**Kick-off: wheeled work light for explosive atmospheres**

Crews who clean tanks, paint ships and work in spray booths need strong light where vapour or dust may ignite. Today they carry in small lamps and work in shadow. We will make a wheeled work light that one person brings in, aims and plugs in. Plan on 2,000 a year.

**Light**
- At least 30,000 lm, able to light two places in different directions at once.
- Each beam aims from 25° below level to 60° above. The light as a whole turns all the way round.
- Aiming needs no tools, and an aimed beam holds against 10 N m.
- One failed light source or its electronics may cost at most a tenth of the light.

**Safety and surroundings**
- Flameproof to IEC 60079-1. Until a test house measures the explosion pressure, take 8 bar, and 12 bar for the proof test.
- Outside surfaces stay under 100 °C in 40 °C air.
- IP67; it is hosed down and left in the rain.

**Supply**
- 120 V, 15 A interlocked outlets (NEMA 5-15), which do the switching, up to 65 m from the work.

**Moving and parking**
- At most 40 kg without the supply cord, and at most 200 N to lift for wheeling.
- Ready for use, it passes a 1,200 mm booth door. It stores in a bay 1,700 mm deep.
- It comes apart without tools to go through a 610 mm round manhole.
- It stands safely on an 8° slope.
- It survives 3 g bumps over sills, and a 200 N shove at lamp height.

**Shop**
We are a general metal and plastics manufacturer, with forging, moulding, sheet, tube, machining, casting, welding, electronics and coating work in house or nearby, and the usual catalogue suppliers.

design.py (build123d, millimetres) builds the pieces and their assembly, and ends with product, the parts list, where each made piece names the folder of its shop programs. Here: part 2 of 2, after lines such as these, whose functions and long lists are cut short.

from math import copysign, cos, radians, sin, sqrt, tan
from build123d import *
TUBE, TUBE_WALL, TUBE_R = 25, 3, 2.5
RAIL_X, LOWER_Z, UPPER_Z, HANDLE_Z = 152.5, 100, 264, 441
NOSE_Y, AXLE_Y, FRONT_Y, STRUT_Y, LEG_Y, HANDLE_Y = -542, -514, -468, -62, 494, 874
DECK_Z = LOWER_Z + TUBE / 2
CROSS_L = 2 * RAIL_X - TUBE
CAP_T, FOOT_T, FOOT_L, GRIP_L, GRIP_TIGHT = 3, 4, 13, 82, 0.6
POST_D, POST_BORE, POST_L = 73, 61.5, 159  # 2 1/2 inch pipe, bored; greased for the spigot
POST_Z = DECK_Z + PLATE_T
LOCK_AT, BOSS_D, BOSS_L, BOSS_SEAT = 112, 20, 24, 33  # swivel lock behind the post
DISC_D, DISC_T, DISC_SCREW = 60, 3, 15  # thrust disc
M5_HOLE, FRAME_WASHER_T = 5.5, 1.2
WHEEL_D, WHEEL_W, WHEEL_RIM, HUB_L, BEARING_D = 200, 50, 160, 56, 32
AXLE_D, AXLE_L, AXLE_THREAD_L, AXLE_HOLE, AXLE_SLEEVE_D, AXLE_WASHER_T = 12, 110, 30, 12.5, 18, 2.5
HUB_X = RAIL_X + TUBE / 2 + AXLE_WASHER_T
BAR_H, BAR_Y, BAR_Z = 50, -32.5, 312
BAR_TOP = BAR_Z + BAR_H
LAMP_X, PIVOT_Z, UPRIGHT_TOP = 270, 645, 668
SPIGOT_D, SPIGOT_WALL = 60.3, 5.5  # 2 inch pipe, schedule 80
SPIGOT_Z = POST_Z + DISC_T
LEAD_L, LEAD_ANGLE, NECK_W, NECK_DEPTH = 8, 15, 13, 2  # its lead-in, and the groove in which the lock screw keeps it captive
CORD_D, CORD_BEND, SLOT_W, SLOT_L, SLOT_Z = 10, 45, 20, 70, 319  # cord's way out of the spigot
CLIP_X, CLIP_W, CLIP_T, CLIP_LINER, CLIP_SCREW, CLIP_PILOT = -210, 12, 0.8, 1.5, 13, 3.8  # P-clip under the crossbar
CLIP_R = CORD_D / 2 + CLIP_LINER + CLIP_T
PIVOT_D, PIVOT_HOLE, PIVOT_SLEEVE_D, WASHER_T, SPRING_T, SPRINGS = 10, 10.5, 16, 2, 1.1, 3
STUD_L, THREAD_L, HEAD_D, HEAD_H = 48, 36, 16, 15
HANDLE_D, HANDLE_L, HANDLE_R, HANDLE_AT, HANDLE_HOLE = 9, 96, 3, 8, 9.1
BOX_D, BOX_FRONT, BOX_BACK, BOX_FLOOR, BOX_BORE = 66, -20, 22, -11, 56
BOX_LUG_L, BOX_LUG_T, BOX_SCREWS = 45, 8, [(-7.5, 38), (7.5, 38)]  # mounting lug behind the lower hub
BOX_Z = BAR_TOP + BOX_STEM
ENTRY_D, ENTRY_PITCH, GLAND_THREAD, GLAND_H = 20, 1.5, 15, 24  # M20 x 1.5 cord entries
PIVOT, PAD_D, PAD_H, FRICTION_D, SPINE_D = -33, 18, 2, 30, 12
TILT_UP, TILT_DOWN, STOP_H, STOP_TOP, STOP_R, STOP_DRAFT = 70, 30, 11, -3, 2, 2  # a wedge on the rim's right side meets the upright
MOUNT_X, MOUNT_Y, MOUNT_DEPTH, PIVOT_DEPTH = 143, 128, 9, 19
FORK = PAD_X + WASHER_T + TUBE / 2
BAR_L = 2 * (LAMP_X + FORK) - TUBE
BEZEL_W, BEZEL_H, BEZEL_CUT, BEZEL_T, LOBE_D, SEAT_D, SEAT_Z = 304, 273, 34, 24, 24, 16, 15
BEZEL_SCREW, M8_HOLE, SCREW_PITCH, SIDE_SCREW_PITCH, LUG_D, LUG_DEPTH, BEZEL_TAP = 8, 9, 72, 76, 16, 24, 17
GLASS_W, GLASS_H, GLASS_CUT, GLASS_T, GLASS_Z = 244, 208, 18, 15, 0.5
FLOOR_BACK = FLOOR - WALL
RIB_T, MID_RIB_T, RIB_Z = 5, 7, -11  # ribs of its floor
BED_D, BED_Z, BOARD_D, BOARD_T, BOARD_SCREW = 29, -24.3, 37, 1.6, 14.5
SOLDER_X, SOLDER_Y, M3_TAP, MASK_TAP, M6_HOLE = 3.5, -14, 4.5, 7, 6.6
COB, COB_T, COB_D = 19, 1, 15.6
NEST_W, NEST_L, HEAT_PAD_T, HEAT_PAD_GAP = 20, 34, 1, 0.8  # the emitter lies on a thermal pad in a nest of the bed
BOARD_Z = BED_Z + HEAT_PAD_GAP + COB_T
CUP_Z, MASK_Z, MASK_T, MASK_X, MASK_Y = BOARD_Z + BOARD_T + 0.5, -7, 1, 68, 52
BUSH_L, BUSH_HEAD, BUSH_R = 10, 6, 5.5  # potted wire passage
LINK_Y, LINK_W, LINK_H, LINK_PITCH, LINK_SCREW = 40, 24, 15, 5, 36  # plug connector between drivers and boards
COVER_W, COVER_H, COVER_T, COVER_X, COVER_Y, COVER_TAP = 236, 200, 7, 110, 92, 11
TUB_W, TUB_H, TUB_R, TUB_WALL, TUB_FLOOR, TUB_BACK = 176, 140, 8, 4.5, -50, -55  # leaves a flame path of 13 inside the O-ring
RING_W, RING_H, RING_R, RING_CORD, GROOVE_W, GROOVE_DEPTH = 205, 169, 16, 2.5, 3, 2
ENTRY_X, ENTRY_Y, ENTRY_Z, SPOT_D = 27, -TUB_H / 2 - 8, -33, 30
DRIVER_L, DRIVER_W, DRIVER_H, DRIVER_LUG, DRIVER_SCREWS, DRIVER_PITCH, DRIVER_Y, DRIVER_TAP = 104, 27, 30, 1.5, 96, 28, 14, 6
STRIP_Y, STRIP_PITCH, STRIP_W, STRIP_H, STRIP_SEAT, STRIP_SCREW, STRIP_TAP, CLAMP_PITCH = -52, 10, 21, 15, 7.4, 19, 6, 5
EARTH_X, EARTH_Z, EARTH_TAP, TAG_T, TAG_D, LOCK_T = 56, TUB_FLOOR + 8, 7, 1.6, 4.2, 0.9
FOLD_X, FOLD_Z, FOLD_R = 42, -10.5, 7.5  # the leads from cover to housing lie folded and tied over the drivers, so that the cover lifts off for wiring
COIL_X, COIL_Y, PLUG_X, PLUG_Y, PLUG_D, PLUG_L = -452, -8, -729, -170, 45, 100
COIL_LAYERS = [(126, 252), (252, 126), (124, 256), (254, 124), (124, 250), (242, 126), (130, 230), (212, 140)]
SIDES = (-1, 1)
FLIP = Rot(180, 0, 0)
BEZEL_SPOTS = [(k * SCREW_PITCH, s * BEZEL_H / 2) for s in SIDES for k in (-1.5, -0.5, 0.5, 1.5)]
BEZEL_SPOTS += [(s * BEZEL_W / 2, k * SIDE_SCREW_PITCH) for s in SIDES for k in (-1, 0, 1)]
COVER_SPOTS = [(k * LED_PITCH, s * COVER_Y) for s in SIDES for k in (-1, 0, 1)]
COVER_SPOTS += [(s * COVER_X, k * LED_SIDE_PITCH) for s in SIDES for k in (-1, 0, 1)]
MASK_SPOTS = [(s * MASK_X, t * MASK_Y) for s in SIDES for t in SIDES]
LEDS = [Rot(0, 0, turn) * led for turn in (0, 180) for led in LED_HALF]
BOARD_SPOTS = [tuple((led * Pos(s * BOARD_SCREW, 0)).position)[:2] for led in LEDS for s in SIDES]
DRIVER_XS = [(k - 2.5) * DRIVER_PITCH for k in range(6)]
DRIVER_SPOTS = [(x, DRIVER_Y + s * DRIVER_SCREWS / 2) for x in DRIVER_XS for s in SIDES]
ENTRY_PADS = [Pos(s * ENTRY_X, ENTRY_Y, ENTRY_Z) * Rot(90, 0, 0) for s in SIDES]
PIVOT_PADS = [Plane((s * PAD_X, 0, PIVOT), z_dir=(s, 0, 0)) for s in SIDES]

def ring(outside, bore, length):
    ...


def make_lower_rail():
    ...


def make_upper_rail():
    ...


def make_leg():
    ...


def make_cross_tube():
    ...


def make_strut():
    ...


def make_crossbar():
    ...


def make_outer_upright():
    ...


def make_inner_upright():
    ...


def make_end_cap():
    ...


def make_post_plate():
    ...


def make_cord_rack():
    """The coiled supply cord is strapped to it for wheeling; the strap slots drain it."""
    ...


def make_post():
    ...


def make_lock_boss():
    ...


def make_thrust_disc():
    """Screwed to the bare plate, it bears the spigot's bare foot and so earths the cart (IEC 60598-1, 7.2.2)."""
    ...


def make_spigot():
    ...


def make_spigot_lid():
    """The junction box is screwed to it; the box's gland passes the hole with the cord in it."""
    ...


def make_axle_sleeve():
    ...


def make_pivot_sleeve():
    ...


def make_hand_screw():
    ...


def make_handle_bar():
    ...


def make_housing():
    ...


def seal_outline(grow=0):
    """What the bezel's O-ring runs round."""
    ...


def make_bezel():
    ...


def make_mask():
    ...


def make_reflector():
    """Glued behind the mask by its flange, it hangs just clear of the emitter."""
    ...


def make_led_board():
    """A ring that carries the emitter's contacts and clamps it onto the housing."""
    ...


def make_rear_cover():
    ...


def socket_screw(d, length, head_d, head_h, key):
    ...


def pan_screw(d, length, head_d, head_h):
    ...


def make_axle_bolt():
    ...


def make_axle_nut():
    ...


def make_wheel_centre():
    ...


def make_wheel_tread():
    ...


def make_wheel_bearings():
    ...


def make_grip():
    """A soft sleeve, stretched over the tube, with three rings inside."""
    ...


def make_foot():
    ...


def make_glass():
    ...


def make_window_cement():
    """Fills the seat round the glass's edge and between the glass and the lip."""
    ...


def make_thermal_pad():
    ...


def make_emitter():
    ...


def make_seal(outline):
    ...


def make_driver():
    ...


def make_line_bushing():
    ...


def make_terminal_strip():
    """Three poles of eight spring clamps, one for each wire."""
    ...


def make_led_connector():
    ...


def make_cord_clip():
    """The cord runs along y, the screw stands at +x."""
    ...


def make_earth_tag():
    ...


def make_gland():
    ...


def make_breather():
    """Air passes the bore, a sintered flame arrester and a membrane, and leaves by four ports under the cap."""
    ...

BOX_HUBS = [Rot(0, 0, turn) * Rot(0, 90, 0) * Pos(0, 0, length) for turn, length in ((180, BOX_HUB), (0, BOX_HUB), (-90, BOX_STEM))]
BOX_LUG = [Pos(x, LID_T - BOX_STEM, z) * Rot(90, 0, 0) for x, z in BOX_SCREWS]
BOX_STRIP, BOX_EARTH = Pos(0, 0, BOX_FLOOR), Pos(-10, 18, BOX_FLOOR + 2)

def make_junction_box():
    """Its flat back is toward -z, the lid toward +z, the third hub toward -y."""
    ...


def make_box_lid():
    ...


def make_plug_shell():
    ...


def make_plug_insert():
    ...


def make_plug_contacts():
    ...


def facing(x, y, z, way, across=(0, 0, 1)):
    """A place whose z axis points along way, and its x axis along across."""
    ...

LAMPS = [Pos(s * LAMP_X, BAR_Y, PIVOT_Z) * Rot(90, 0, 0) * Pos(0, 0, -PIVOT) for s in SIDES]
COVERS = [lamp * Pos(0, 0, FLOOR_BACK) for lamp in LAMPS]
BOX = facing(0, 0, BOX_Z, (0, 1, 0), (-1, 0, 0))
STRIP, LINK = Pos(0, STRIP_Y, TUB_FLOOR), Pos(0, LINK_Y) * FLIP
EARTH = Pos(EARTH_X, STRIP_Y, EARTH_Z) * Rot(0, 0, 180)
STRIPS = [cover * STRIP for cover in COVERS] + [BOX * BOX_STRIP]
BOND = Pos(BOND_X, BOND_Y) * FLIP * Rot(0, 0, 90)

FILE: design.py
EARTHS = [cover * EARTH for cover in COVERS] + [BOX * BOX_EARTH] + [cover * BOND for cover in COVERS]
ENTRIES = [cover * pad for cover, pad in zip(COVERS, ENTRY_PADS)]
BREATHERS = [cover * pad for cover, pad in zip(COVERS, ENTRY_PADS[::-1])]
GLANDS = ENTRIES + [BOX * BOX_HUBS[1], BOX * BOX_HUBS[0], BOX * BOX_HUBS[2]]
FRAME_SCREWS = [Pos(x, y, BAR_TOP) * FLIP for x, y in BOX_SCREWS] + [Pos(DISC_SCREW, 0, DECK_Z) * FLIP]
CLIP = facing(CLIP_X, BAR_Y - CLIP_SCREW, BAR_Z, (0, 0, -1), (0, 1, 0))
FORKS = [(s * LAMP_X + t * FORK, t) for s in SIDES for t in SIDES]  # x of each upright, and the way out from its lamp
PIVOTS = [facing(x + t * TUBE / 2, BAR_Y, PIVOT_Z, (t, 0, 0)) for x, t in FORKS]
HAND_SCREWS = [pivot * Pos(0, 0, WASHER_T + SPRINGS * SPRING_T) for pivot in PIVOTS] + [facing(0, SPIGOT_D / 2 - NECK_DEPTH + STUD_L, POST_Z + LOCK_AT, (0, 1, 0))]
AXLES = [facing(s * HUB_X, AXLE_Y, LOWER_Z, (s, 0, 0), (0, -0.7, -0.7)) for s in SIDES]
INSIDE = -AXLE_WASHER_T - TUBE  # the rail's inner face, along the axle
PLUG = facing(PLUG_X, PLUG_Y, PLUG_D / 2, (0.1, 1, 0), (-1, 0.1, 0))

# ---------------------------------------------------------------- wiring, inside

LAMP_BODIES = ("left lamp", "right lamp")
CORES = (("green", -STRIP_PITCH), ("white", 0), ("black", STRIP_PITCH))  # earth, neutral and line, with the place of each pole


def on(body, place, *points):
    return [(body, (place * Pos(point)).position) for point in points]


def cable(d, colour, points):
    """A cable through (body, point) pairs; at each it heads from the point before to the point after."""
    ends = [points[0], *points, points[-1]]
    return {"d": d, "finish": f"{colour} rubber", "through": [[body, list(at), list((after - before).normalized())] for (_, before), (body, at), (_, after) in zip(ends, points, ends[2:])]}


def into_tag(body, place):
    return on(body, place, *[(x, 0, TAG_D / 2) for x in (24, 17, 9)])


def out_of_clamp(body, strip, pole, k):
    """From the k-th clamp of a pole; each clamp takes one wire."""
    return on(body, strip * Pos(pole + (k % 2 - 0.5) * CLAMP_PITCH, (k // 2 - 1.5) * CLAMP_PITCH, STRIP_H), (0, 0, -8), (0, 0, 0), (0, 0, 7))


def lamp_wires(side, body, lamp, cover):
    """Cord to terminal strip, earth to cover and housing, strip to six drivers, and each driver by way of the connector through two boards in series."""
    strip, lead_z, end, over_ribs = cover * STRIP, TUB_FLOOR + 20, DRIVER_L / 2 - 9, (RIB_Z + MASK_Z) / 2

    def pad(k, way):
        board = BOARD_Z + BOARD_T
        return on(body, lamp * LEDS[k] * Pos(way * SOLDER_X, SOLDER_Y, board), (0, -18, over_ribs - board), (0, -13, over_ribs - board - 1), (0, -9, 3), (0, -4, 0.8), (0, 0, 0.7))

    def link(k, way):
        return on(body, cover * Pos((k - 5.5) * LINK_PITCH, LINK_Y + way * LINK_W / 2, -LINK_H / 2), *[(0, way * y, 0) for y in (-5, 0, 6)])

    def fold(place, run):
        """Slack wire: out along -y, round a half circle at this place, and back."""
        return on(body, cover * place, (0, run, -FOLD_R), (0, FOLD_R, -FOLD_R), (0, 0, -FOLD_R), (0, -FOLD_R, 0), (0, 0, FOLD_R), (0, FOLD_R, FOLD_R), (0, run, FOLD_R))

    entry = on(body, cover * Pos(side * ENTRY_X, ENTRY_Y + GLAND_THREAD + 1, ENTRY_Z), (0, 0, 0), (-side * 4, 5, 9))
    wires = [cable(2.4, colour, entry + out_of_clamp(body, strip, pole, 0)[::-1]) for colour, pole in CORES]
    wires.append(cable(2.4, "green", out_of_clamp(body, strip, -STRIP_PITCH, 3) + on(body, cover, (20, STRIP_Y, -24)) + into_tag(body, cover * EARTH)))
    wires.append(cable(2.4, "green", out_of_clamp(body, strip, -STRIP_PITCH, 2) + fold(Pos(DRIVER_XS[-1], STRIP_Y, FOLD_Z) * Rot(0, 0, 90), DRIVER_XS[-1]) + into_tag(body, cover * BOND)))
    for k, x in enumerate(DRIVER_XS):
        for (colour, pole), way in zip(CORES[1:], SIDES):
            to_driver = on(body, cover * Pos(x + 4 * way, DRIVER_Y - end, lead_z), (0, -9, 4), (0, 0, 0))
            wires.append(cable(1.4, colour, out_of_clamp(body, strip, pole, k + 2) + to_driver))
        for colour, way, led in (("red", -1, 2 * k), ("blue", 1, 2 * k + 1)):
            out = on(body, cover * Pos(x + 4 * way, DRIVER_Y + end, lead_z), (0, 0, 0), (0, 7, 3), (0, 7, 12))
            out += fold(Pos(copysign(FOLD_X, x) + x / 2 + 2 * way, DRIVER_Y, FOLD_Z), end)
            through = on(body, lamp * Rot(0, 0, 135 - 30 * led), *[(BUSH_R, 0, FLOOR_BACK + z) for z in (-12, -8, -6, 10, 17)], (10, 0, over_ribs), (18, 0, over_ribs))
            wires += [cable(1.4, colour, out + link(led, 1)[::-1]), cable(1.4, colour, link(led, -1) + through + pad(led, way))]
        wires.append(cable(1.4, "white", pad(2 * k, 1)[::-1] + pad(2 * k + 1, -1)))
    # The loop bows backward: with 390 mm between its glands it stays slack at both stops of the tilt.
    loop = on("T-frame", Pos(0, 0, BOX_Z), *[(side * x, y, z) for x, y, z in ((30, 0, 0), (71, 0, 0), (88, 0, 0), (165, 35, -12), (240, 80, -9), (295, 70, 14))])
    return [*wires, cable(CORD_D, "black", loop + on(body, ENTRIES[side > 0], *[(0, 0, z) for z in (62, 36, GLAND_H, -16)]))]


def box_wires():
    """The strip joins the supply's three cores to those of both lamp cords, and earth to the box."""
    strip, mouths = BOX * BOX_STRIP, [((0, -30, 0), (0, -20, 6)), ((-30, 0, 0), (-21, 0, 7)), ((30, 0, 0), (21, 0, 7))]
    wires = [cable(2.4, colour, on("T-frame", BOX, *mouth) + out_of_clamp("T-frame", strip, pole, k)[::-1]) for colour, pole in CORES for k, mouth in zip((0, 2, 3), mouths)]
    return [*wires, cable(2.4, "green", out_of_clamp("T-frame", strip, -STRIP_PITCH, 7) + on("T-frame", BOX, (12, 14, 8)) + into_tag("T-frame", BOX * BOX_EARTH))]


def supply_cord():
    """Out through the spigot's slot, along the crossbar to its clip, round the coil layer by layer, and down its side to the plug."""
    rings = []
    for layer, (first, last) in enumerate(COIL_LAYERS):
        steps = 8 * round(abs(last - first) / 14)
        rings += [(first + (last - first) * k / steps, 6 + 11.5 * layer + 0.3 * layer * sin(0.7 * k)) for k in range(steps)]
    rings += [(186, 98), (210, 97), (234, 86), (250, 73), (262, 58), (266, 44), (268, 32)]
    coil = [(COIL_X + r * cos(radians(180 + 45 * k)), COIL_Y + r * sin(radians(180 + 45 * k)), z) for k, (r, z) in enumerate(rings)]
    mouth = BAR_TOP - GLAND_H
    bend = [(0, CORD_BEND * (1 - cos(radians(a))), mouth - CORD_BEND * sin(radians(a))) for a in (0, 22.5, 45, 67.5, 90)]
    spigot = on("T-frame", Pos(), (0, 0, BOX_Z - 30), (0, 0, mouth + 12), *bend, (-15, 80, 292), (-55, 93, 292), (-98, 62, 294), (-135, 0, 299), (-168, -36, 303))
    spigot += on("T-frame", CLIP * Pos(0, 0, CLIP_R), *[(0, y, 0) for y in (CLIP_W, CLIP_W / 2, -CLIP_W / 2, -CLIP_W)])
    drop = [(-258, -38, 284), (-292, -10, 222), (-340, 35, 160), (-405, 65, 108), (-505, 70, 45)]
    return cable(CORD_D, "black", spigot + on("cart", Pos(), *drop, *coil) + on("cart", PLUG, *[(0, 0, z) for z in (PLUG_L + 30, PLUG_L + 10, PLUG_L, 30)]))


if __name__ == "__main__":
    lower_rail, upper_rail, leg, cross_tube, strut = make_lower_rail(), make_upper_rail(), make_leg(), make_cross_tube(), make_strut()
    outer_upright, inner_upright, end_cap = make_outer_upright(), make_inner_upright(), make_end_cap()
    axle_sleeve, pivot_sleeve, hand_screw, handle_bar = make_axle_sleeve(), make_pivot_sleeve(), make_hand_screw(), make_handle_bar()
    housing, bezel, cement, mask, cover = make_housing(), make_bezel(), make_window_cement(), make_mask(), make_rear_cover()
    reflector, board, emitter, heat_pad, glass = make_reflector(), make_led_board(), make_emitter(), make_thermal_pad(), make_glass()

    bezel_seal, cover_seal, connector = make_seal(seal_outline()), make_seal(RectangleRounded(RING_W, RING_H, RING_R)), make_led_connector()
    driver, bushing, strip, tag, gland = make_driver(), make_line_bushing(), make_terminal_strip(), make_earth_tag(), make_gland()
    centre, tread, bearings, bolt, nut = make_wheel_centre(), make_wheel_tread(), make_wheel_bearings(), make_axle_bolt(), make_axle_nut()
    grip, foot, axle_washer, washer = make_grip(), make_foot(), ring(24, 13, AXLE_WASHER_T), ring(20, 10.5, WASHER_T)
    friction_washer = ring(FRICTION_D, PIVOT_HOLE, WASHER_T)
    disc_spring, lock_washer, frame_washer = ring(20, 10.2, SPRING_T), ring(7.6, 4.1, LOCK_T), ring(9.2, 5.1, FRAME_WASHER_T)  # drawn pressed flat
    bezel_screw, cover_screw, frame_screw = socket_screw(BEZEL_SCREW, 30, 13, 8, 6), socket_screw(6, 16, 10, 6, 5), socket_screw(5, 16, 8.5, 5, 4)
    board_screw, small_screw, strip_screw = (pan_screw(3, length, 5.6, 2.4) for length in (5, 6, 12))
    earth_screw, breather = pan_screw(4, 8, 8, 3.1), make_breather()

    assembly = Compound(children=[
        *[facing(s * RAIL_X, NOSE_Y, LOWER_Z, (0, 1, 0), (s, 0, 0)) * lower_rail for s in SIDES],  # Lower rail
        *[Pos(s * RAIL_X, FRONT_Y, DECK_Z) * upper_rail for s in SIDES],  # Upper rail
        *[Pos(s * RAIL_X, LEG_Y, FOOT_T) * leg for s in SIDES],  # Leg
        *[facing(-CROSS_L / 2, y, z, (1, 0, 0), (0, 1, 0)) * cross_tube for y, z in ((FRONT_Y, LOWER_Z), (LEG_Y, LOWER_Z), (LEG_Y, UPPER_Z))],  # Cross tube

        *[Pos(s * RAIL_X, STRUT_Y, DECK_Z) * Rot(0, 0, 180) * strut for s in SIDES],  # Strut
        Pos(0, 0, DECK_Z) * make_post_plate(),  # Post plate-1
        Pos(0, 0, DECK_Z) * make_cord_rack(),  # Cord rack-1
        Pos(0, 0, POST_Z) * make_post(),  # Post-1
        facing(0, BOSS_SEAT, POST_Z + LOCK_AT, (0, 1, 0)) * make_lock_boss(),  # Lock boss-1
        Pos(0, 0, POST_Z) * make_thrust_disc(),  # Thrust disc-1
        *[facing(s * RAIL_X, NOSE_Y, LOWER_Z, (0, -1, 0)) * end_cap for s in SIDES],  # End cap
        *[facing(s * RAIL_X, HANDLE_Y, HANDLE_Z, (0, 1, 0)) * grip for s in SIDES],  # Grip
        *[Pos(s * RAIL_X, LEG_Y, FOOT_T) * FLIP * foot for s in SIDES],  # Foot
        *[axle * Pos(0, 0, INSIDE) * axle_sleeve for axle in AXLES],  # Axle sleeve
        *[axle * Pos(0, 0, HUB_L / 2) * centre for axle in AXLES],  # Wheel centre
        *[axle * Pos(0, 0, HUB_L / 2) * tread for axle in AXLES],  # Wheel tread
        *[axle * Pos(0, 0, HUB_L / 2) * bearings for axle in AXLES],  # Wheel bearings
        *[axle * Pos(0, 0, z) * axle_washer for z in (-AXLE_WASHER_T, HUB_L, INSIDE - AXLE_WASHER_T) for axle in AXLES],  # Axle washer
        *[axle * Pos(0, 0, HUB_L + AXLE_WASHER_T) * bolt for axle in AXLES],  # Axle bolt
        *[axle * Pos(0, 0, INSIDE - AXLE_WASHER_T) * FLIP * nut for axle in AXLES],  # Axle nut
        facing(-BAR_L / 2, BAR_Y, BAR_Z + BAR_H / 2, (1, 0, 0), (0, 1, 0)) * make_crossbar(),  # Crossbar-1
        *[facing(x, BAR_Y, BAR_Z, (0, 0, 1), (-t, 0, 0)) * outer_upright for x, t in FORKS[::3]],  # Outer upright
        *[facing(x, BAR_Y, BAR_TOP, (0, 0, 1), (-t, 0, 0)) * inner_upright for x, t in FORKS[1:3]],  # Inner upright
        *[Pos(x, BAR_Y, UPRIGHT_TOP) * end_cap for x, t in FORKS],  # End cap
        *[Pos(x, BAR_Y, BAR_Z - CAP_T) * end_cap for x, t in FORKS[::3]],  # End cap
        Pos(0, 0, SPIGOT_Z) * make_spigot(),  # Spigot-1
        Pos(0, 0, BAR_TOP) * make_spigot_lid(),  # Spigot lid-1
        CLIP * make_cord_clip(),  # Cord clip-1
        CLIP * Pos(CLIP_SCREW, 0, 2 * CLIP_T) * pan_screw(4.8, 13, 9.1, 4),  # Clip screw-1
        *[place * frame_washer for place in FRAME_SCREWS],  # Frame washer
        *[place * Pos(0, 0, FRAME_WASHER_T) * frame_screw for place in FRAME_SCREWS],  # Frame screw
        BOX * make_junction_box(),  # Junction box-1
        BOX * Pos(0, 0, BOX_BACK) * make_box_lid(),  # Box lid-1
        *[pivot * FLIP * pivot_sleeve for pivot in PIVOTS],  # Pivot sleeve
        *[pivot * washer for pivot in PIVOTS],  # Pivot washer
        *[pivot * Pos(0, 0, WASHER_T + k * SPRING_T) * disc_spring for k in range(SPRINGS) for pivot in PIVOTS],  # Disc spring
        *[pivot * Pos(0, 0, -TUBE - WASHER_T) * friction_washer for pivot in PIVOTS],  # Friction washer
        *[place * hand_screw for place in HAND_SCREWS],  # Hand screw
        *[place * Pos(0, 0, HANDLE_AT) * Rot(0, 90, 0) * handle_bar for place in HAND_SCREWS],  # Handle bar
        *[lamp * housing for lamp in LAMPS],  # Housing
        *[lamp * led * Pos(0, 0, BED_Z + HEAT_PAD_GAP / 2) * heat_pad for lamp in LAMPS for led in LEDS],  # Thermal pad
        *[lamp * led * Pos(0, 0, BOARD_Z - COB_T) * emitter for lamp in LAMPS for led in LEDS],  # LED emitter
        *[lamp * led * Pos(0, 0, BOARD_Z) * board for lamp in LAMPS for led in LEDS],  # LED board
        *[lamp * Pos(x, y, BOARD_Z + BOARD_T) * board_screw for lamp in LAMPS for x, y in BOARD_SPOTS],  # Board screw
        *[lamp * led * Pos(0, 0, CUP_Z) * reflector for lamp in LAMPS for led in LEDS],  # Reflector
        *[lamp * Pos(0, 0, MASK_Z) * mask for lamp in LAMPS],  # Mask
        *[lamp * Pos(x, y, MASK_Z + MASK_T) * small_screw for lamp in LAMPS for x, y in MASK_SPOTS],  # Mask screw
        *[lamp * Pos(0, 0, GLASS_Z) * glass for lamp in LAMPS],  # Glass
        *[lamp * cement for lamp in LAMPS],  # Window cement
        *[lamp * Pos(0, 0, GROOVE_DEPTH / 2) * bezel_seal for lamp in LAMPS],  # Bezel seal
        *[lamp * bezel for lamp in LAMPS],  # Bezel
        *[lamp * Pos(x, y, SEAT_Z) * bezel_screw for lamp in LAMPS for x, y in BEZEL_SPOTS],  # Bezel screw
        *[place * FLIP * bushing for place in COVERS],  # Line bushing
        *[place * LINK * connector for place in COVERS],  # LED connector
        *[place * LINK * Pos(s * LINK_SCREW, 0, STRIP_SEAT) * strip_screw for place in COVERS for s in SIDES],  # Connector screw
        *[place * cover for place in COVERS],  # Rear cover
        *[place * Pos(0, 0, -GROOVE_DEPTH / 2) * cover_seal for place in COVERS],  # Cover seal
        *[place * Pos(x, y, -COVER_T) * FLIP * cover_screw for place in COVERS for x, y in COVER_SPOTS],  # Cover screw
        *[place * Pos(x, DRIVER_Y, TUB_FLOOR) * driver for place in COVERS for x in DRIVER_XS],  # LED driver
        *[place * Pos(x, y, TUB_FLOOR + DRIVER_LUG) * small_screw for place in COVERS for x, y in DRIVER_SPOTS],  # Driver screw
        *[place * strip for place in STRIPS],  # Terminal strip
        *[place * Pos(s * STRIP_SCREW, 0, STRIP_SEAT) * strip_screw for place in STRIPS for s in SIDES],  # Strip screw
        *[place * tag for place in EARTHS],  # Earth terminal
        *[place * Pos(0, 0, TAG_T) * lock_washer for place in EARTHS],  # Earth washer
        *[place * Pos(0, 0, TAG_T + LOCK_T) * earth_screw for place in EARTHS],  # Earth screw
        *[place * gland for place in GLANDS],  # Cable gland
        *[place * breather for place in BREATHERS],  # Breather
        PLUG * make_plug_shell(),  # Plug shell-1
        PLUG * Pos(0, 0, 1) * make_plug_insert(),  # Plug insert-1
        PLUG * Pos(0, 0, 1) * make_plug_contacts(),  # Plug contacts-1
    ])

    BLUE, GREY, FRAME, CASTING = "#25389c paint", "#b0b5ba paint", "aluminium 6061-T6", "aluminium A380"
    WHEEL = "solid wheel 200 x 50, bore 12, ball-bearing, polyurethane on polypropylene, 300 kg"
    OUTLET_BOX = "flameproof junction box 66 mm with screwed lid, three M20 x 1.5 hubs and a mounting lug, IP67"
    MAINS_PLUG = "flameproof mains plug NEMA 5-15P, 125 V 15 A, on 76 m cord SOOW 16/3"
    FRONTWARD, BACKWARD, ABOVE, BELOW = [0, -1, 0], [0, 1, 0], [0, 0, 1], [0, 0, -1]
    LAMP_COPIES = {"Housing": 1, "Thermal pad": 12, "LED board": 12, "LED emitter": 12, "Board screw": 24, "Reflector": 12, "Mask": 1, "Mask screw": 4,
                   "Glass": 1, "Window cement": 1, "Bezel": 1, "Bezel seal": 1, "Bezel screw": 14, "Line bushing": 1, "LED connector": 1, "Connector screw": 2,
                   "Rear cover": 1, "Cover seal": 1, "Cover screw": 12, "LED driver": 6, "Driver screw": 12, "Terminal strip": 1,
                   "Strip screw": 2, "Earth terminal": 1, "Earth washer": 1, "Earth screw": 1, "Cable gland": 1, "Breather": 1}
    EARTHING = ("Earth terminal", "Earth washer", "Earth screw")  # copies 1 and 2 in the covers, 3 in the junction box, 4 and 5 on the housings

    def made(name, material, finish, **more):
        return {name: {"folder": name.lower().replace(" ", "_"), "material": material, "finish": finish, **more}}

    def bought(name, material, finish, grams, **more):
        return {"bought": name, "material": material, "finish": finish, "grams": grams, **more}

    def thread(male, d, pitch, place, length):
        return {"male": male, "d": d, "pitch": pitch, "from": list(place.position), "to": list((place * Pos(0, 0, -length)).position)}

    def some(name, *numbers):
        return [f"{name}-{n}" for n in numbers]

    def of_lamp(name, k):
        return some(name, *range(k * LAMP_COPIES[name] + 1, (k + 1) * LAMP_COPIES[name] + 1))

    def put(copies, way, travel=60):
        return {"put": copies, "from": way, "travel": travel}

    def lamp_steps(k):
        def fit(name, way):
            return put(of_lamp(name, k), way)

        boards = list(zip(of_lamp("LED board", k), of_lamp("LED emitter", k)))
        return [*[{"group": f"soldered {board}", "steps": [{"put": [board]}, put([led], BACKWARD)]} for board, led in boards],
                {"group": f"driver box {k + 1}", "steps": [
                    {"put": of_lamp("Rear cover", k)}, fit("Cable gland", BELOW), fit("Breather", BELOW),
                    *[fit(name, FRONTWARD) for name in ("LED driver", "Driver screw", "Terminal strip", "Strip screw", *EARTHING, "Cover seal")]]},
                {"group": f"mask with cups {k + 1}", "steps": [{"put": of_lamp("Mask", k)}, fit("Reflector", BACKWARD)]},
                {"group": f"window {k + 1}", "steps": [
                    {"put": of_lamp("Bezel", k)}, {"put": of_lamp("Window cement", k), "in_place": "poured"}, fit("Glass", BACKWARD), fit("Bezel seal", BACKWARD)]},
                {"group": LAMP_BODIES[k], "steps": [
                    {"put": of_lamp("Housing", k)}, *[fit(name, BACKWARD) for name in ("Line bushing", "LED connector", "Connector screw")],
                    fit("Thermal pad", FRONTWARD), *[put([f"@soldered {board}"], FRONTWARD) for board, _ in boards], fit("Board screw", FRONTWARD),
                    put([f"@mask with cups {k + 1}"], FRONTWARD), fit("Mask screw", FRONTWARD), put([f"@window {k + 1}"], FRONTWARD), fit("Bezel screw", FRONTWARD),
                    *[put(some(name, k + 4), BACKWARD) for name in EARTHING], put([f"@driver box {k + 1}"], BACKWARD), fit("Cover screw", BACKWARD)]}]

    def wheel_steps(n, s):
        out, inward = [s, 0, 0], [-s, 0, 0]
        return [put(some("Axle sleeve", n), inward), put(some("Axle washer", n), out), put([f"Wheel {part}-{n}" for part in ("centre", "tread", "bearings")], out),
                put(some("Axle washer", n + 2), out), put(some("Axle bolt", n), out, 120), put(some("Axle washer", n + 4), inward), put(some("Axle nut", n), inward)]

    # TIG welds. The frames stay as welded, and are sized for the 115 MPa that 6061-T6 keeps beside a seam (EN 1999-1-1).
    cart_welds = [(f"{a}-{n}", f"{b}-{n}") for n in (1, 2) for a, b in (("Lower rail", "Leg"), ("Upper rail", "Leg"), ("Upper rail", "Lower rail"), ("Strut", "Lower rail"), ("Strut", "Upper rail"), ("End cap", "Lower rail"))]
    cart_welds += [(a, f"{b}-{n}") for n in (1, 2) for a, b in (("Cross tube-1", "Lower rail"), ("Cross tube-2", "Leg"), ("Cross tube-3", "Leg"), ("Post plate-1", "Lower rail"), ("Cord rack-1", "Lower rail"))]
    cart_welds += [("Post-1", "Post plate-1"), ("Lock boss-1", "Post-1")]
    uprights = ["Outer upright-1", "Inner upright-1", "Inner upright-2", "Outer upright-2"]
    frame_welds = [(name, "Crossbar-1") for name in [*uprights, "Spigot-1", "Spigot lid-1"]] + [("Spigot lid-1", "Spigot-1")]
    frame_welds += zip(some("End cap", *range(3, 9)), uprights + uprights[::3])
    screw_welds = [(f"Handle bar-{n}", f"Hand screw-{n}") for n in range(1, 6)]
    SCREWS = ("left outer screw", "left inner screw", "right inner screw", "right outer screw", "swivel lock")

    product = {
        "name": "Twin-head LED cart light",
        "yearly": 2000,
        "pieces": {
            **{k: v for name in ("Lower rail", "Upper rail", "Leg", "Cross tube", "Strut", "Crossbar", "Outer upright", "Inner upright") for k, v in made(name, FRAME, BLUE).items()},
            **made("End cap", "aluminium 5052-H32", BLUE),
            **made("Post plate", FRAME, BLUE),
            **made("Cord rack", "aluminium 5052-H32", BLUE),
            **made("Spigot lid", "aluminium 5052-H32", BLUE),
            **made("Post", FRAME, BLUE),
            **made("Spigot", FRAME, BLUE),
            **made("Lock boss", FRAME, BLUE, threads=[thread(False, PIVOT_D, 1.5, Pos(0, 0, BOSS_L), BOSS_L)]),
            **made("Thrust disc", "stainless steel 304", "stainless steel"),
            **made("Axle sleeve", FRAME, "aluminium"),
            **made("Pivot sleeve", FRAME, "aluminium"),
            **made("Hand screw", "stainless steel 304", "blackened steel", threads=[thread(True, PIVOT_D, 1.5, Pos(0, 0, THREAD_L - STUD_L), THREAD_L)]),
            **made("Handle bar", "stainless steel 304", "blackened steel"),
            **made("Housing", CASTING, GREY, threads=[thread(False, PIVOT_D, 1.5, pad.location, PIVOT_DEPTH) for pad in PIVOT_PADS]),
            **made("Bezel", "aluminium A356", GREY),  # in the T6 temper
            **made("Rear cover", CASTING, GREY),
            **made("Mask", "aluminium 5052-H32", "#63666b anodised aluminium"),
            **made("Reflector", "PC", "chrome"),
            **made("LED board", "FR4", "white plastic"),
            "Thermal pad": bought("thermal pad 19 x 19 x 1, 6 W/mK, insulating", "silicone", "#8d8f90 rubber", 1.1),
            "LED emitter": bought("COB LED 19 x 19, white, 36 V 350 mA 12.5 W", "ceramic", "#e6e65a plastic", 1.5),
            "LED driver": bought("constant current LED driver 100 to 277 V, isolated SELV output 72 V 350 mA 25 W, potted, with fuse, 104 x 27 x 30", "aluminium, potted", "aluminium", 140),
            "Glass": bought("toughened borosilicate glass 244 x 208 x 15", "glass", "clear", 1680),
            "Window cement": bought("two-part silicone adhesive for cemented flameproof joints, poured", "silicone adhesive", "black rubber", 40),
            "Bezel seal": bought("O-ring 320 x 2.5, silicone", "silicone", "red rubber", 6),
            "Cover seal": bought("O-ring 225 x 2.5, silicone", "silicone", "red rubber", 4),
            "Line bushing": bought("flameproof cable bushing M20 x 1.5, 12 wires potted in epoxy", "brass", "brass", 30, threads=[thread(True, ENTRY_D, ENTRY_PITCH, Pos(), BUSH_L)]),
            "Cable gland": bought("flameproof cable gland M20 x 1.5 with O-ring and cord clamp, cable 7 to 13 mm, IP68", "brass", "nickel-plated", 60, threads=[thread(True, ENTRY_D, ENTRY_PITCH, Pos(), GLAND_THREAD)]),
            "Breather": bought("flameproof breather M20 x 1.5 with sintered flame arrester, ePTFE membrane vent and O-ring, IP67", "brass", "nickel-plated", 70, threads=[thread(True, ENTRY_D, ENTRY_PITCH, Pos(), GLAND_THREAD)]),
            "Terminal strip": bought("distribution terminal block, 3 poles of 8 spring clamps, 0.2 to 2.5 mm2, 450 V 24 A, with flanges", "pa6", "#8d8f90 plastic", 20),
            "LED connector": bought("pluggable terminal block, plug and flanged socket, 12 poles, 5 mm pitch, 250 V 12 A", "pa6", "green plastic", 36),
            "Earth terminal": bought("bare ring terminal M4 for 2.5 mm2", "copper, tinned", "tin", 0.9),
            "Earth washer": bought("spring lock washer M4, DIN 127 B, 4.1 x 7.6 x 0.9", "stainless steel", "stainless steel", 0.2),
            "Frame washer": bought("spring lock washer M5, DIN 127 B, 5.1 x 9.2 x 1.2", "stainless steel", "stainless steel", 0.4),
            "Frame screw": {"bought": "ISO4762 M5x16", "finish": "stainless steel"},  # on bare faces: they earth the T-frame from the box, and the cart from the disc
            "Junction box": bought(OUTLET_BOX, "aluminium", "#a9adb8 paint", 190, threads=[
                *[thread(False, ENTRY_D, ENTRY_PITCH, hub, 17) for hub in BOX_HUBS], thread(False, BOX_BORE, 1.5, Pos(0, 0, BOX_BACK), 11), thread(False, 4, 0.7, BOX_EARTH, EARTH_TAP),
                *[thread(False, 3, 0.5, BOX_STRIP * Pos(s * STRIP_SCREW, 0), STRIP_TAP) for s in SIDES], *[thread(False, 5, 0.8, place, BOX_LUG_T) for place in BOX_LUG]]),
            "Box lid": bought(OUTLET_BOX, "aluminium", "#a9adb8 paint", 75, threads=[thread(True, BOX_BORE, 1.5, Pos(), 9)]),
            "Cord clip": bought("cushioned stainless steel loop clamp for a cord of 10 mm, 12 wide", "stainless steel", "black rubber", 6.5),
            "Clip screw": {"bought": "TAPPING 4.8x13", "finish": "stainless steel"},
            "Plug shell": bought(MAINS_PLUG, "aluminium", "aluminium", 270),
            "Plug insert": bought(MAINS_PLUG, "bakelite", "black plastic", 45),

            "Plug contacts": bought(MAINS_PLUG, "brass", "nickel-plated", 7),
            "Wheel centre": bought(WHEEL, "PP", "black plastic", 480),
            "Wheel tread": bought(WHEEL, "polyurethane", "#1c2a36 plastic", 590),
            "Wheel bearings": bought(WHEEL, "bearing steel", "steel", 130),
            "Grip": bought("handle grip, cap over tube 25 x 25, 82 long", "TPE", "#8d8f90 rubber", 19),
            "Foot": bought("antistatic rubber foot, plug for tube 25 x 25 x 3", "rubber NBR", "black rubber", 6),
            "Friction washer": bought("fibre friction washer M10, 30 x 2", "phenolic laminate", "#3a3028 plastic", 1.7),
            "Pivot washer": {"bought": "ISO7089 M10", "finish": "stainless steel"},
            "Disc spring": bought("stainless disc spring 20 x 10.2 x 1.1, free height 1.55, 1400 N", "stainless spring steel 301", "stainless steel", 2),  # three in series still brake a lamp whose screws are half a turn loose
            "Axle washer": {"bought": "ISO7089 M12", "finish": "stainless steel"},
            "Axle bolt": bought("hexagon bolt ISO 4014 M12 x 110, thread 30 long", "stainless steel", "stainless steel", 114, threads=[thread(True, AXLE_D, 1.75, Pos(0, 0, AXLE_THREAD_L - AXLE_L), AXLE_THREAD_L)]),  # A2-70, with anti-seize paste on the thread
            "Axle nut": {"bought": "ISO7040 M12", "finish": "stainless steel"},
            "Bezel screw": {"bought": "ISO4762 M8x30 A4-100", "finish": "stainless steel"},  # 18 N m; these and the smaller screws go in with thread-locker
            "Cover screw": {"bought": "ISO4762 M6x16 A4-80", "finish": "stainless steel"},  # 7 N m
            "Board screw": {"bought": "ISO7045 M3x5"},
            **{name: {"bought": "ISO7045 M3x6"} for name in ("Mask screw", "Driver screw")},
            **{name: {"bought": "ISO7045 M3x12"} for name in ("Strip screw", "Connector screw")},
            "Earth screw": {"bought": "ISO7045 M4x8"},
        },

        "bodies": {
            "cart": ["Post-1"],
            "T-frame": [*uprights, *some("End cap", *range(3, 9)), "Crossbar-1", "Spigot-1", "Spigot lid-1", "Cord clip-1", "Clip screw-1", "Junction box-1", "Box lid-1",
                        "Terminal strip-3", *some("Strip screw", 5, 6), *[f"{name}-3" for name in EARTHING], *some("Cable gland", 3, 4, 5),
                        *some("Frame washer", 1, 2), *some("Frame screw", 1, 2), *some("Disc spring", *range(1, 4 * SPRINGS + 1)),
                        *[copy for name in ("Pivot sleeve", "Pivot washer", "Friction washer") for copy in some(name, 1, 2, 3, 4)]],
            **{body: [copy for name in LAMP_COPIES for copy in of_lamp(name, k)] + [f"{name}-{k + 4}" for name in EARTHING] for k, body in enumerate(LAMP_BODIES)},
            **{body: list(pair) for body, pair in zip(SCREWS, screw_welds)},
            "left wheel": ["Wheel centre-1", "Wheel tread-1"],
            "right wheel": ["Wheel centre-2", "Wheel tread-2"],
        },
        "joins": [*[[a, b, "weld"] for a, b in cart_welds + frame_welds + screw_welds],
                  *[[f"{name}-{n}", f"Leg-{n}", "press"] for name in ("Grip", "Foot") for n in (1, 2)],
                  *[[f"LED emitter-{n}", f"LED board-{n}", "solder"] for n in range(1, 25)],
                  *[[f"Window cement-{n}", f"{name}-{n}", "glue"] for name in ("Glass", "Bezel") for n in (1, 2)],
                  *[[cup, f"Mask-{k + 1}", "glue"] for k in (0, 1) for cup in of_lamp("Reflector", k)]],  # silicone
        "joints": [  # the swivel turns all round; half a turn of its lock frees it, two turns let the T-frame out
            {"name": "swivel", "type": "turn-slide", "on": "cart", "moves": "T-frame", "at": [0, 0, SPIGOT_Z], "axis": ABOVE, "range": [0, POST_L], "comes_out": True,
             "after": {"swivel lock": 720}, "holds_by": ["Hand screw-5", "Spigot-1"]},
            *[{"name": f"{side} tilt", "type": "hinge", "on": "T-frame", "moves": f"{side} lamp", "at": [s * LAMP_X, BAR_Y, PIVOT_Z], "axis": [1, 0, 0], "range": [-TILT_UP, TILT_DOWN],
               "after": {f"{side} outer screw": 180, f"{side} inner screw": 180}, "holds_by": [f"Friction washer-{washer}", f"Housing-{n}"]}
              for side, s, n, washer in (("left", -1, 1, 1), ("right", 1, 2, 4))],
            *[{"name": name, "type": "screw", "pitch": 1.5, "on": body, "moves": name, "at": list(place.position), "axis": list(place.z_axis.direction), "range": [0, 360 * turns], "comes_out": True}
              for name, body, place, turns in zip(SCREWS, ("left lamp", "left lamp", "right lamp", "right lamp", "cart"), HAND_SCREWS, (11, 11, 11, 11, 20))],
            *[{"name": f"{side} wheel", "type": "hinge", "on": "cart", "moves": f"{side} wheel", "at": list(axle.position), "axis": [1, 0, 0]} for side, axle in zip(("left", "right"), AXLES)],
        ],
        "stops": [{"joint": f"{side} tilt", "at": at, "between": [f"Housing-{n}", upright]}
                  for side, n, upright in (("left", 1, "Inner upright-1"), ("right", 2, "Outer upright-2")) for at in (-TILT_UP, TILT_DOWN)],
        "rolls": {"along": FRONTWARD, "wheels": [["left wheel", "Wheel tread-1"], ["right wheel", "Wheel tread-2"]]},  # with the handles lifted and the cord on its rack
        "cables": [supply_cord(), *box_wires(), *[wire for args in zip(SIDES, LAMP_BODIES, LAMPS, COVERS) for wire in lamp_wires(*args)]],
        "order": [
            {"put": ["Lower rail-1"]}, put(["Cross tube-1"], [1, 0, 0]), put(["Lower rail-2"], [1, 0, 0]), put(some("End cap", 1, 2), FRONTWARD),
            put(some("Strut", 1, 2), ABOVE), put(["Post plate-1"], ABOVE), put(["Cord rack-1"], ABOVE), put(["Post-1"], ABOVE), put(["Lock boss-1"], BACKWARD), put(some("Upper rail", 1, 2), ABOVE),
            put(some("Leg", 1, 2), BACKWARD), put(some("Cross tube", 2, 3), BACKWARD),
            {"group": "welded T-frame", "steps": [
                {"put": ["Crossbar-1"]}, put(some("Outer upright", 1, 2), BACKWARD), put(some("Inner upright", 1, 2), ABOVE), put(some("End cap", 3, 4, 5, 6), ABOVE),
                put(some("End cap", 7, 8), BELOW), put(["Spigot-1"], BACKWARD), put(["Spigot lid-1"], ABOVE)]},
            *[{"group": name, "steps": [{"put": [screw]}, put([bar], ABOVE)]} for name, (bar, screw) in zip(SCREWS, screw_welds)],
            *lamp_steps(0), *lamp_steps(1),
            {"group": "junction box", "steps": [
                {"put": ["Junction box-1"]}, put(["Cable gland-3"], [-1, 0, 0]), put(["Cable gland-4"], [1, 0, 0]), put(["Cable gland-5"], BELOW),
                put(["Terminal strip-3"], BACKWARD), put(some("Strip screw", 5, 6), BACKWARD), *[put(some(name, 3), BACKWARD) for name in EARTHING], put(["Box lid-1"], BACKWARD)]},
            {"group": "lamp frame", "steps": [
                {"put": ["@welded T-frame"]}, put(["@junction box"], ABOVE, 80),  # wired on the bench, with the cord threaded through slot and lid beforehand
                put(some("Frame washer", 1, 2), BELOW), put(some("Frame screw", 1, 2), BELOW), put(["Cord clip-1"], BELOW), put(["Clip screw-1"], BELOW),
                *[put(some("Pivot sleeve", n), [t, 0, 0], 30) for n, (_, t) in enumerate(FORKS, 1)],
                *[put([f"@{body}"], ABOVE, 250) for body in LAMP_BODIES], put(some("Friction washer", 1, 2, 3, 4), ABOVE, 200),
                put(some("Pivot washer", 1, 2, 3, 4), ABOVE), *[put(some("Disc spring", *range(4 * k + 1, 4 * k + 5)), ABOVE) for k in range(SPRINGS)],
                *[put([f"@{name}"], [t, 0, 0], STUD_L + 2) for name, (_, t) in zip(SCREWS, FORKS)]]},
            put(some("Grip", 1, 2), BACKWARD, 90), put(some("Foot", 1, 2), BELOW), *wheel_steps(1, -1), *wheel_steps(2, 1),
            put(["Thrust disc-1"], ABOVE, 170), put(["Frame washer-3"], BELOW), put(["Frame screw-3"], BELOW),
            put(["@lamp frame"], ABOVE, 170), put(["@swivel lock"], BACKWARD),
            put(some("Plug shell", 1) + some("Plug insert", 1) + some("Plug contacts", 1), ABOVE),
        ],
        "show": [
            {"move": {"roll": 250}, "seconds": 1},
            {"move": {name: 180 for name in SCREWS}, "seconds": 0.6},
            {"light": True, "seconds": 0.4},
            {"move": {"left tilt": -45, "right tilt": 25}, "seconds": 1.1},
            {"move": {"swivel.turn": -40}, "seconds": 1.1},
            {"move": {"swivel.turn": 15, "left tilt": 15, "right tilt": -20}, "seconds": 1.4},
            {"move": {name: 0 for name in SCREWS}, "seconds": 0.6},
        ],
        "spec": {"volts": 120, "watts": 300, "ip": 67, "size": [1492, None, None], "grams": 37000,  # watts of the LEDs, and mass without the 11 kg cord
                 "loads": [{"joint": f"{side} tilt", "newton_metres": 10} for side in ("left", "right")] + [{"in": name, "bar": 8} for name in ("Housing-1", "Rear cover-1", "Bezel-1", "Glass-1")]},
    }
